**Background**

Laboratories grow cell layers that must be fed from both sides, to study what passes through them. They need a hanging cell culture insert: a clear cup with a porous floor that hangs in one well of a six-well plate and divides it into an upper and a lower compartment. It arrives sterile and is used once. Users place it with forceps, fill it by pipette and view the cells through the floor with a microscope.

**Goals**

- Growth area of 4.6 to 4.8 cm², which existing seeding protocols for the 24 mm size assume.
- Cells that need a protein surface attach to the floor. Dissolved substances pass it; cells do not. There is no other leak path.
- Normal filling is 1.5 mL above and 2.6 mL below. The cup holds at least 4 mL before the compartments mix.
- With the insert in place, gas reaches the lower compartment, and so does a pipette tip 3 mm across where it passes the insert.
- Released up to 1 mm off centre, it settles into place. It stays seated when filled, and lifts out without a jerk.

**Constraints**

- Well: 35.5 mm across the mouth (never under 35.3), 34.8 mm at the floor, 17.5 mm deep, with a flat rim. Neighbouring wells are 39.1 mm apart, centre to centre, and each may hold an insert.
- The porous floor hangs 0.5 to 1.5 mm above the well's floor.
- At least 2.5 mm between cup and well wall, so that medium does not wick up.
- The plate's loose lid must not stick to the insert.
- It survives a 10 N finger pressing down anywhere on its rim, or a 10 N gripper jaw from the side.
- Watery media, 4 to 37 °C.
- One million inserts a year, ordered as 500,000 pairs.

**Design reasoning**

**What the well leaves me**

The well fixes the outside and the protocols fix the growth area. Everything else shares the few millimetres between. From the mouth inward, that radius must hold side play, a ring that bears a finger, a gap for a pipette tip, and a cup wall wide enough to seal a film to.

The contents weigh little: 1.5 mL is 1.5 g. The load that sizes the structure is the 10 N finger.

**Hanging a cup and still reaching past it**

1. **Three legs between cup and ring.** A closed wall up to the rim would hold more liquid, but it shuts off the lower compartment. Holes in the side of such a wall admit gas, but the shoulder above them still blocks a tip coming from above. So I end the cup at a sill 9.8 mm above its lower face and carry it on three legs, each about 77° wide at the sill. The windows between them are 9.8 mm wide at the sill and open upward through the shoulder as well as sideways. With three windows, a turn of 60° at most brings one to any side.

2. **Sill height.** The bore averages 24.7 mm across, so the cup holds π/4 × 24.7² × 9.8 = 4.7 mL.

3. **Cup and ring diameters.** A 24.5 mm bore gives 4.71 cm². The ring's bore is 32.9 mm. A cup wall of 1.5 mm would leave only 2.6 mm for an upright tip. A full 3 mm needs another 0.4 mm a side, and 0.1 mm for scatter in moulding. Taken from the ring, the 0.4 mm alone cuts its foot from 0.57 to under 0.2 mm. So the cup gives up the 0.5 mm: its wall is 1 mm at the bottom, it measures 26.5 mm outside there and 26.7 mm at the sill, and the gap is 3.1 mm. The price is a narrower sealing face, whose flat is 0.85 mm as moulded instead of 1.35 mm.

**Seating without a latch**

4. **Flange and step.** A 37.8 mm flange lands on the rim, with its underside 16.5 mm above the cup's lower face. With 0.05 mm of film, the porous floor hangs 17.5 − 16.5 − 0.05 = 0.95 mm above the well's floor. A 35.0 mm step under the flange limits side play to 0.25 mm. Two neighbouring inserts pushed toward each other still clear by 39.1 − 37.8 − 0.5 = 0.8 mm.

5. **Ribs as guides.** A continuous cone under the step would centre the insert, but it would close the tip's path. Instead, one thin rib outside each leg slopes out to the step. It starts 0.7 mm below the sill, which keeps it steep enough to slide on. The ribs let the insert sit at most 0.64 mm off centre toward a window. The step's foot has a lead-in 0.4 mm wide and clears the mouth by 0.73 mm, so on a level insert it cannot perch on the rim.

6. **Weight holds it.** A snap would jerk the cells on removal. The body's 1.66 cm³ at 1.05 g/cm³ weighs 1.74 g. With 2.6 mL in the well, liquid stands about 4.2 mm up the cup and lifts with 5.52 cm² × 0.42 cm = 2.3 g. The insert with its 1.5 mL weighs 3.24 g and stays down. Empty, it would float, so the cup must be filled first.

**A ring that bears a finger over a window**

7. **Ring 2.5 mm deep.** The ring bridges 11.6 mm over each window. As a beam with fixed ends it sees 10 × 11.6 / 8 = 14.5 N·mm. A bare flange, 2.3 × 1 mm, has a section modulus of 0.38 mm³ and would reach 38 MPa. With the step below it the modulus at the ring's foot is about 1.1 mm³, and bending falls to 13 MPa. The finger also twists the ring; I estimate 16 MPa in all. A poor knit line, where two melt streams meet, may hold only 20 to 24 MPa.

8. **Pads.** Three pads, 0.4 mm high, stand on the flange above the windows and keep the lid from lying flat on it.

**Floor, body and the seal between them**

9. **Membrane: expanded PTFE with 0.4 µm pores, coated with collagen.** The pores stop cells and pass dissolved substances. Collagen gives the cells their protein surface and makes the PTFE wettable; once wet, the film turns clear for the microscope. Track-etched polyester film is stiffer and easier to handle, but has far less open area.

10. **Body: clear medical polystyrene.** It suits watery media at 4 to 37 °C and moulds well in thin walls. Polycarbonate would stand an autoclave, which a single-use part does not need.

11. **Heat seal.** Glue could creep into the pores and reach the sample. A clamp ring adds a piece and a crevice. Polystyrene softens far below PTFE's melting point, so a heated ring melts only the body, which keys into the pores. The lower face is a land 1 mm wide with the cup wall straight behind it. It is moulded 0.04 mm proud, with a 0.15 mm chamfer at the bore as room for melt. The rest of the melt enters the pores and forms a fine lip, 26.7 mm across.

**Making a million**

- **Body:** injection moulding, eight impressions on a hot runner. That is 125,000 shots a year, or about 350 press hours at 10 s each.
- **Straight pull:** the ring's bore is wider than the cup, so the core reaches down through it and forms the windows. The mould halves shut there on the legs' 7° lean. The bore has 1° of draft, the cup's outside 0.5° and the ring 3°.
- **Gate:** a 1 × 1.7 mm oval on the cup wall under one window, clear of the land. Melt runs from 0.95 mm of wall through 0.9 mm legs to the 1 mm flange. The shoulders above the legs are 1.3 mm thick and may sink a little, away from the view through the floor. The runner needs one small slide, and a cutter then removes the gate. The scar stands 0.1 mm proud.
- **Membrane:** bought coated, on a 40 mm wide reel. That leaves more than 6.5 mm each side of the lip to hold it taut.

**Order of assembly**

1. Mould the body, cut the gate and blow off dust with ionised air.
2. Set the body flange down on a mandrel.
3. Draw the web over the land under light, even tension.
4. Seal the whole ring, then trim the web round the lip. Trimming last means that no disc has to be centred.
5. Inspect by camera and leak-test samples.
6. Pack and sterilise by ethylene oxide, as radiation weakens PTFE.

**Check against the brief**

- Growth area: met, 4.71 cm².
- Cell attachment, passage of substances and view through the wet floor: to be tested.
- No other leak path: unbroken seal by design; to be tested on samples. The sealing face, with its 0.85 mm flat, has to pass a leak test before release.
- Cup volume: met, 4.7 mL.
- Gas to the lower compartment: met, through three open windows.
- 3 mm tip: met upright, where the gap is 3.1 mm, or 3.0 mm with the scatter in moulding against it. The gate's scar takes another 0.06 mm under one window; a tip that catches there passes through the other two. A stout 1000 µL tip can still wedge before the floor, so the user should steady the flange.
- Settling from 1 mm off centre: to be tested. I expect it at a friction coefficient of 0.5, but not at 1. An insert that stays tilted on a rib must be lifted and set again, which misses the brief; if samples do so, the ribs must start lower on the cup, and so be steeper, before release.
- Staying seated: met at normal filling, 3.24 g against 2.3 g of lift, if the cup is filled first.
- Lifting without a jerk: to be tested. Nothing latches, but the meniscus under the floor holds on, by an estimated 0.01 N, until it parts.
- Fit in the well: met. At the smallest mouth, 35.3 mm, a step at its upper limit of 35.1 mm still enters.
- Neighbouring inserts: met, 0.8 mm apart.
- Floor gap: 0.95 mm with the film taut; its sag when wet is to be tested.
- Gap to the well wall: met, 3.8 mm at the lip with the insert pushed aside.
- Lid: lying level, it touches only the pads. They stand 1.4 mm above the rim, and the lid's headroom is to be tested.
- 10 N finger: to be tested. The weak spot is the ring over the gate, where a knit line lies mid-span; press first samples there.
- 10 N from the side: to be tested, with an eye on the 0.9 mm legs.
- Media and temperature: met for watery media at 4 to 37 °C. Solvents craze the body.
- Sterility: to be tested by validating the gas cycle.
- Volume: met for the moulding, with one eight-impression mould; the rate of sealing and trimming is to be tested.

design.py (build123d, millimetres) builds the pieces and their assembly, and ends with product, the parts list, where each made piece names the folder of its shop programs. Its other words: bodies: what moves as one, the first standing still; joins: how the copies of a body hold; joints: a tree, each at 0 in the pose drawn; loose: taken away before the rest moves; order: each copy with the way it comes from, and how far; show: about six seconds of the product at work; yearly: how many are made in a year; spec: the ratings, loads, sizes and flows of such a product; fills: oil, gas, sand, potting or vacuum in a vessel, not drawn; tolerances: datums, sizes and fits that matter, by piece.

FILE: design.py
"""Hanging cell culture insert for a six-well plate: a clear moulded body with a porous floor."""
from math import atan2, cos, degrees, radians, tan

from build123d import *


# The six-well plate that it is packed with (ANSI/SLAS footprint, wells at a pitch of 39.1)
WELL_MOUTH_D, WELL_DEPTH = 35.5, 17.5
SIDE_PLAY, FLOOR_GAP = 0.25, 1

# Cup; all heights run from the land, the body's lower end face
BORE_D = 24.5  # 4.7 cm2 of growth area
CUP_D = 26.5  # a 1 mm wall at the land; more would close the tip's path
BORE_DRAFT, CUP_DRAFT = 1, 0.5
SILL_Z = 9.8
GATE_W, GATE_H, GATE_Z = 1, 1.7, 5.3  # the oval scar under one window, about midway up the wall
SCAR_H = 0.1

# Legs, windows and ribs
WINDOWS = 3
WINDOW_W = 9.8  # at the sill
WINDOW_FLARE = 10
LEG_LEAN = 7  # the mould's halves shut on this slope in the windows
KNEE_FILLET, KNEE_ROOT_FILLET = 0.8, 0.5
SHOULDER_T = 1.3
RIB_T = 0.5  # at its tip
RIB_Z = 9  # starts below the sill, to stay steep enough to slide on
RIB_DRAFT = 1

# Ring, flange and pads
RING_BORE_D = 32.9  # leaves 3.1 outside the sill for a pipette tip
RING_Z = 15
RING_DRAFT = 3
STEP_D = WELL_MOUTH_D - 2 * SIDE_PLAY
LEAD_W, LEAD_H = 0.4, 0.6  # the lead-in at the step's foot
FLANGE_D = 37.8  # lies on the well's rim and clears its neighbours
FLANGE_T = 1
SEAT_Z = WELL_DEPTH - FLOOR_GAP
PAD_L, PAD_W, PAD_H = 3.2, 1.1, 0.4
PAD_R = 17.4
BLEND = 0.3
ROOT_FILLET, MOUTH_FILLET = 0.1, 0.2

# Membrane and its heat seal
MEMBRANE_T = 0.05
WEB_W = 40  # leaves a margin that holds the film taut for sealing
MELT_DOWN, MELT_ROOM = 0.04, 0.15  # the land is moulded proud, with a chamfer that keeps melt out of the bore
LIP_D, LIP_H = 26.7, 0.4  # the seal's melt, trimmed with the membrane; its fine cutting marks are left off

TOP_Z = SEAT_Z + FLANGE_T
LEAD_Z = RING_Z + LEAD_H
SILL_IN_R = BORE_D / 2 + SILL_Z * tan(radians(BORE_DRAFT))
SILL_OUT_R = CUP_D / 2 + SILL_Z * tan(radians(CUP_DRAFT))
KNEE_OUT_R = SILL_OUT_R + (RING_Z - SILL_Z) * tan(radians(LEG_LEAN))
KNEE_IN_R = SILL_IN_R + (RING_Z + SHOULDER_T - SILL_Z) * tan(radians(LEG_LEAN))
SCAR_R = CUP_D / 2 + GATE_Z * tan(radians(CUP_DRAFT)) + SCAR_H
UPWARD = (Align.CENTER, Align.CENTER, Align.MIN)

STANDING_TURN = -99
LYING_X, LYING_Y, LYING_HEADING, LYING_TURN = 32.6, -8.3, 50.5, 214.5
LYING_TILT = degrees(atan2((FLANGE_D - LIP_D) / 2, SEAT_Z + MEMBRANE_T))
STANDING = Rot(Z=STANDING_TURN)
LYING = (Pos(LYING_X, LYING_Y, LIP_D / 2 * cos(radians(LYING_TILT)))
         * Rot(Z=LYING_HEADING) * Rot(Y=90 - LYING_TILT) * Rot(Z=LYING_TURN))

# Handling
LIFT = 20  # clears the well's rim
TURN = 180 / WINDOWS  # brings a window to any side
DRY_N, FILLED_N = 0.017, 0.032  # weight, empty and with 1.5 ml
FILL_Z = 4.5  # a filling tip stops here, clear of the liquid and the membrane
TIP_PATH_R = 14.9  # an upright tip passes here between sill and ring
PLATE = f"six-well plate, wells {WELL_MOUTH_D} across the mouth and {WELL_DEPTH} deep"


def ring_bore_r(z):
    return RING_BORE_D / 2 + (z - RING_Z) * tan(radians(RING_DRAFT))


def step_r(z):
    return STEP_D / 2 - (SEAT_Z - z) * tan(radians(RING_DRAFT))


def on_standing(r, z):
    """A point of the standing insert, on the side of its front window."""
    return (STANDING * Pos(r, 0, z + MEMBRANE_T)).position


def wedge(width, flare, profile, corner=0):
    """A radial wedge along X that widens upward and ends on a turned profile of rising (r, z) points."""
    z0, z1 = profile[0][1], profile[-1][1]
    top = width + 2 * (z1 - z0) * tan(radians(flare))
    with BuildPart() as block:
        with BuildSketch(Plane.YZ) as outline:
            Polygon((-width / 2, z0), (width / 2, z0), (top / 2, z1), (-top / 2, z1), align=None)
            if corner:
                fillet(outline.vertices().group_by(Axis.Y)[0], corner)
        extrude(amount=FLANGE_D / 2)
        with BuildSketch(Plane.YZ):
            Polygon((0, z0), *profile, (0, z1), align=None)
        revolve(axis=Axis.Z, mode=Mode.INTERSECT)
    return block.part


def gate(end_r):
    """The oval gate, from inside the cup's wall out to end_r."""
    with BuildPart() as stub:
        with BuildSketch(Plane.YZ.offset(SILL_IN_R)):
            with Locations((0, GATE_Z)):
                Ellipse(GATE_W / 2, GATE_H / 2)
        extrude(amount=end_r - SILL_IN_R)
    return stub.part


def outer_form():
    """The outside of cup, legs, step and flange, as one solid."""
    knee = (KNEE_OUT_R, RING_Z)
    rim = (FLANGE_D / 2 - FLANGE_T * tan(radians(RING_DRAFT)), TOP_Z)
    lead = (step_r(LEAD_Z), LEAD_Z)
    with BuildPart() as form:
        with BuildSketch(Plane.XZ) as section:
            Polygon((0, 0), (CUP_D / 2, 0), (SILL_OUT_R, SILL_Z), knee, (step_r(RING_Z) - LEAD_W, RING_Z), lead,
                    (STEP_D / 2, SEAT_Z), (FLANGE_D / 2, SEAT_Z), rim, (0, TOP_Z), align=None)
            fillet(section.vertices().sort_by_distance(knee)[0], KNEE_ROOT_FILLET)
            fillet(section.vertices().sort_by_distance(rim)[0], BLEND)
            fillet(section.vertices().sort_by_distance((STEP_D / 2, SEAT_Z))[0], ROOT_FILLET)
        revolve(axis=Axis.Z)
    return form.part


def make_body(sealed=True):
    """The body as it is with the membrane sealed on, or as moulded."""
    form, scar = outer_form(), gate(SCAR_R)
    rib = wedge(RIB_T, RIB_DRAFT, [(CUP_D / 2, RIB_Z), (step_r(RING_Z), RING_Z), (step_r(LEAD_Z), LEAD_Z)])
    window = wedge(WINDOW_W, WINDOW_FLARE, [(ring_bore_r(z), z) for z in (SILL_Z, TOP_Z)], BLEND)
    shoulder_z = RING_Z + SHOULDER_T
    knee = (KNEE_IN_R, shoulder_z)
    with BuildPart() as body:
        add(form)
        add(scar)

        # A rib on each leg stands proud of the step's lead-in, and brings that inside the well's mouth.
        with PolarLocations(0, WINDOWS, start_angle=180):
            add(rib)

        # Bore and shoulders
        with BuildSketch(Plane.XZ) as room:
            Polygon((0, 0), (BORE_D / 2, 0), (SILL_IN_R, SILL_Z), knee,
                    (ring_bore_r(shoulder_z), shoulder_z), (ring_bore_r(TOP_Z), TOP_Z), (0, TOP_Z), align=None)
            fillet(room.vertices().sort_by_distance(knee)[0], KNEE_FILLET)
        revolve(axis=Axis.Z, mode=Mode.SUBTRACT)

        # The windows pass gas and a pipette tip to the lower compartment.
        with PolarLocations(0, WINDOWS):
            add(window, mode=Mode.SUBTRACT)
        fillet(body.faces().sort_by(Axis.Z)[-1].inner_wires().edges(), MOUTH_FILLET)

        # The pads keep the plate's lid off the flange.
        with BuildSketch(Plane.XY.offset(TOP_Z)):
            with PolarLocations(PAD_R, WINDOWS):
                SlotOverall(PAD_L, PAD_W, rotation=90)
        extrude(amount=PAD_H)
        fillet(body.edges().group_by(Axis.Z)[-1], BLEND)

        # Sealing melts the land down and leaves a fine lip round it.
        if sealed:
            with BuildSketch(Plane.XZ):
                Polygon((CUP_D / 2, 0), (LIP_D / 2, 0), (CUP_D / 2, LIP_H), align=None)
            revolve(axis=Axis.Z)
        else:
            extrude(body.faces().sort_by(Axis.Z)[0], amount=MELT_DOWN)
            chamfer(body.faces().sort_by(Axis.Z)[0].inner_wires().edges(), MELT_ROOM)
    return body.part


def make_membrane():
    with BuildPart() as membrane:
        with BuildSketch():
            Circle(LIP_D / 2)
        extrude(amount=MEMBRANE_T)
    return membrane.part


if __name__ == "__main__":
    body, membrane = make_body(), make_membrane()
    assembly = Compound(children=[
        STANDING * Pos(Z=MEMBRANE_T) * body,  # Body-1
        STANDING * membrane,  # Membrane-1
        LYING * Pos(Z=MEMBRANE_T) * body,  # Body-2
        LYING * membrane,  # Membrane-2
    ])

product = {
    "name": "Cell culture insert, 24 mm, collagen-coated 0.4 um PTFE membrane",
    "yearly": 500000,  # pairs; a million inserts
    "pieces": {
        "Body": {"folder": "body", "material": "PS medical", "finish": "clear"},
        # Expanded PTFE with collagen on its fibrils, bought on the reel; drawn as trimmed, without pores
        "Membrane": {"bought": f"collagen-coated PTFE membrane, 0.4 um pores, web {WEB_W} x {MEMBRANE_T}",
                     "material": "PTFE", "finish": "white plastic", "grams": 0.02},
    },
    "bodies": {"lying insert": ["Body-2", "Membrane-2"], "standing insert": ["Body-1", "Membrane-1"]},
    # "weld" is a heat seal all round: only the land melts, and keys into the membrane's pores
    "joins": [["Membrane-1", "Body-1", "weld"], ["Membrane-2", "Body-2", "weld"]],
    # Nothing moves within an insert, and nothing links the two: one is lifted off the bench, the other stays on it.
    "joints": [{"name": "lift", "type": "turn-slide", "on": "lying insert", "moves": "standing insert",
                "at": [0, 0, 0], "axis": [0, 0, 1], "range": [0, LIFT], "loose": True}],
    # Each body stands flange down on a mandrel; the taut web is sealed to it, and only then trimmed round the lip.
    # Packing in a blister and sterilising are left out
    "order": [
        {"group": "lying", "steps": [{"put": ["Body-2"]}, {"put": ["Membrane-2"], "from": -Plane(LYING).z_dir, "travel": 10}]},
        {"group": "standing", "steps": [{"put": ["Body-1"]}, {"put": ["Membrane-1"], "from": [0, 0, -1], "travel": 10}]},
        {"put": ["@lying"]},
        {"put": ["@standing"], "from": [0, 0, 1], "travel": 2 * LIFT},
    ],
    "show": [{"move": {"lift.slide": LIFT}, "seconds": 2}, {"move": {"lift.turn": TURN}, "seconds": 2},
             {"move": {"lift.slide": 0}, "seconds": 2}],
    "tolerances": {"Body": {"datums": [[0, (STEP_D + FLANGE_D) / 4, SEAT_Z]],
                            "features": [{"at": [(BORE_D + CUP_D) / 4, 0, 0], "place": 0.1},
                                         {"at": [0, step_r(SEAT_Z - BLEND), SEAT_Z - BLEND], "size": [-0.1, 0.1]},
                                         {"at": [0, FLANGE_D / 2, SEAT_Z + BLEND], "size": [-0.15, 0.15]},
                                         # These two keep the tip's path open.
                                         {"at": [0, (CUP_D / 2 + SILL_OUT_R) / 2, SILL_Z / 2], "size": [-0.1, 0.1]},
                                         {"at": [0, ring_bore_r(SEAT_Z), SEAT_Z], "size": [-0.1, 0.1]}]}},
    "fills": [{"in": "Body-1", "of": "water", "litres": 0.0015}],
    "spec": {
        "grams": 3.5,  # two inserts
        "mates": [],  # a well's mouth and depth are the plate maker's own sizes
        "wetted": ["Body-1", "Membrane-1", "Body-2", "Membrane-2"],
        "meets": ["water"],
        "range_c": [4, 37],
        "loads": [
            {"on": "Body-1", "newtons": 10, "way": [0, 0, -1], "at": on_standing(PAD_R, TOP_Z)},  # a finger on the ring over a window
            {"on": "Body-1", "newtons": 10, "way": -Plane(STANDING).x_dir, "at": on_standing(FLANGE_D / 2, SEAT_Z)},  # a gripper's jaw on the rim
        ],
        # The plate and the tips are ware from outside; a tip's travel runs from the flange's top.
        "acts": [
            {"act": "lift with forceps", "joint": "lift.slide", "from": 0, "to": LIFT, "grip": "Body-1",
             "at": on_standing(PAD_R, TOP_Z), "by": ["weight", "forceps"],
             "curve": [[0, DRY_N], [LIFT, DRY_N]], "source": "worked"},
            {"act": "lower into the well", "mate": PLATE, "grip": "Body-1",
             "at": on_standing(PAD_R, TOP_Z), "by": ["weight", "forceps"],
             "curve": [[0, -DRY_N], [SEAT_Z, -DRY_N], [SEAT_Z + MEMBRANE_T, 0]], "source": "worked"},
            {"act": "turn a window to the hand", "mate": PLATE, "grip": "Body-1",
             "at": on_standing(FLANGE_D / 2, SEAT_Z), "by": ["friction on the well's rim"],
             "curve": [[0, 0.2], [2, 0.15], [TURN, 0.15]], "source": "worked"},
            {"act": "fill the cup by pipette", "mate": "tip 1000", "hold": "Body-1", "at": on_standing(0, TOP_Z),
             "curve": [[0, 0], [TOP_Z - FILL_Z, 0]], "source": "worked"},
            # This tip ends level with the land, clear of the well's floor.
            {"act": "pass a tip through a window", "mate": "tip 200", "hold": "Body-1",
             "at": on_standing(TIP_PATH_R, TOP_Z), "by": ["tip brushing the sill"],
             "curve": [[0, 0], [TOP_Z - SILL_Z, 0], [TOP_Z, 0.01]], "source": "estimated"},
            {"act": "lift filled to the next well with forceps", "mate": PLATE, "grip": "Body-1",
             "at": on_standing(PAD_R, TOP_Z), "by": ["weight", "meniscus under the membrane"],
             "curve": [[0, DRY_N], [5, FILLED_N + 0.01], [7, FILLED_N], [LIFT, FILLED_N]], "source": "weight worked, meniscus estimated"},
            {"act": "cut the membrane out", "mate": "scalpel", "hold": "Body-1", "at": on_standing(BORE_D / 2, 0),
             "by": ["blade through the film"], "curve": [[0, 0], [1, 1], [2, 0.3], [77, 0.3]], "source": "estimated"},
        ],
    },
}
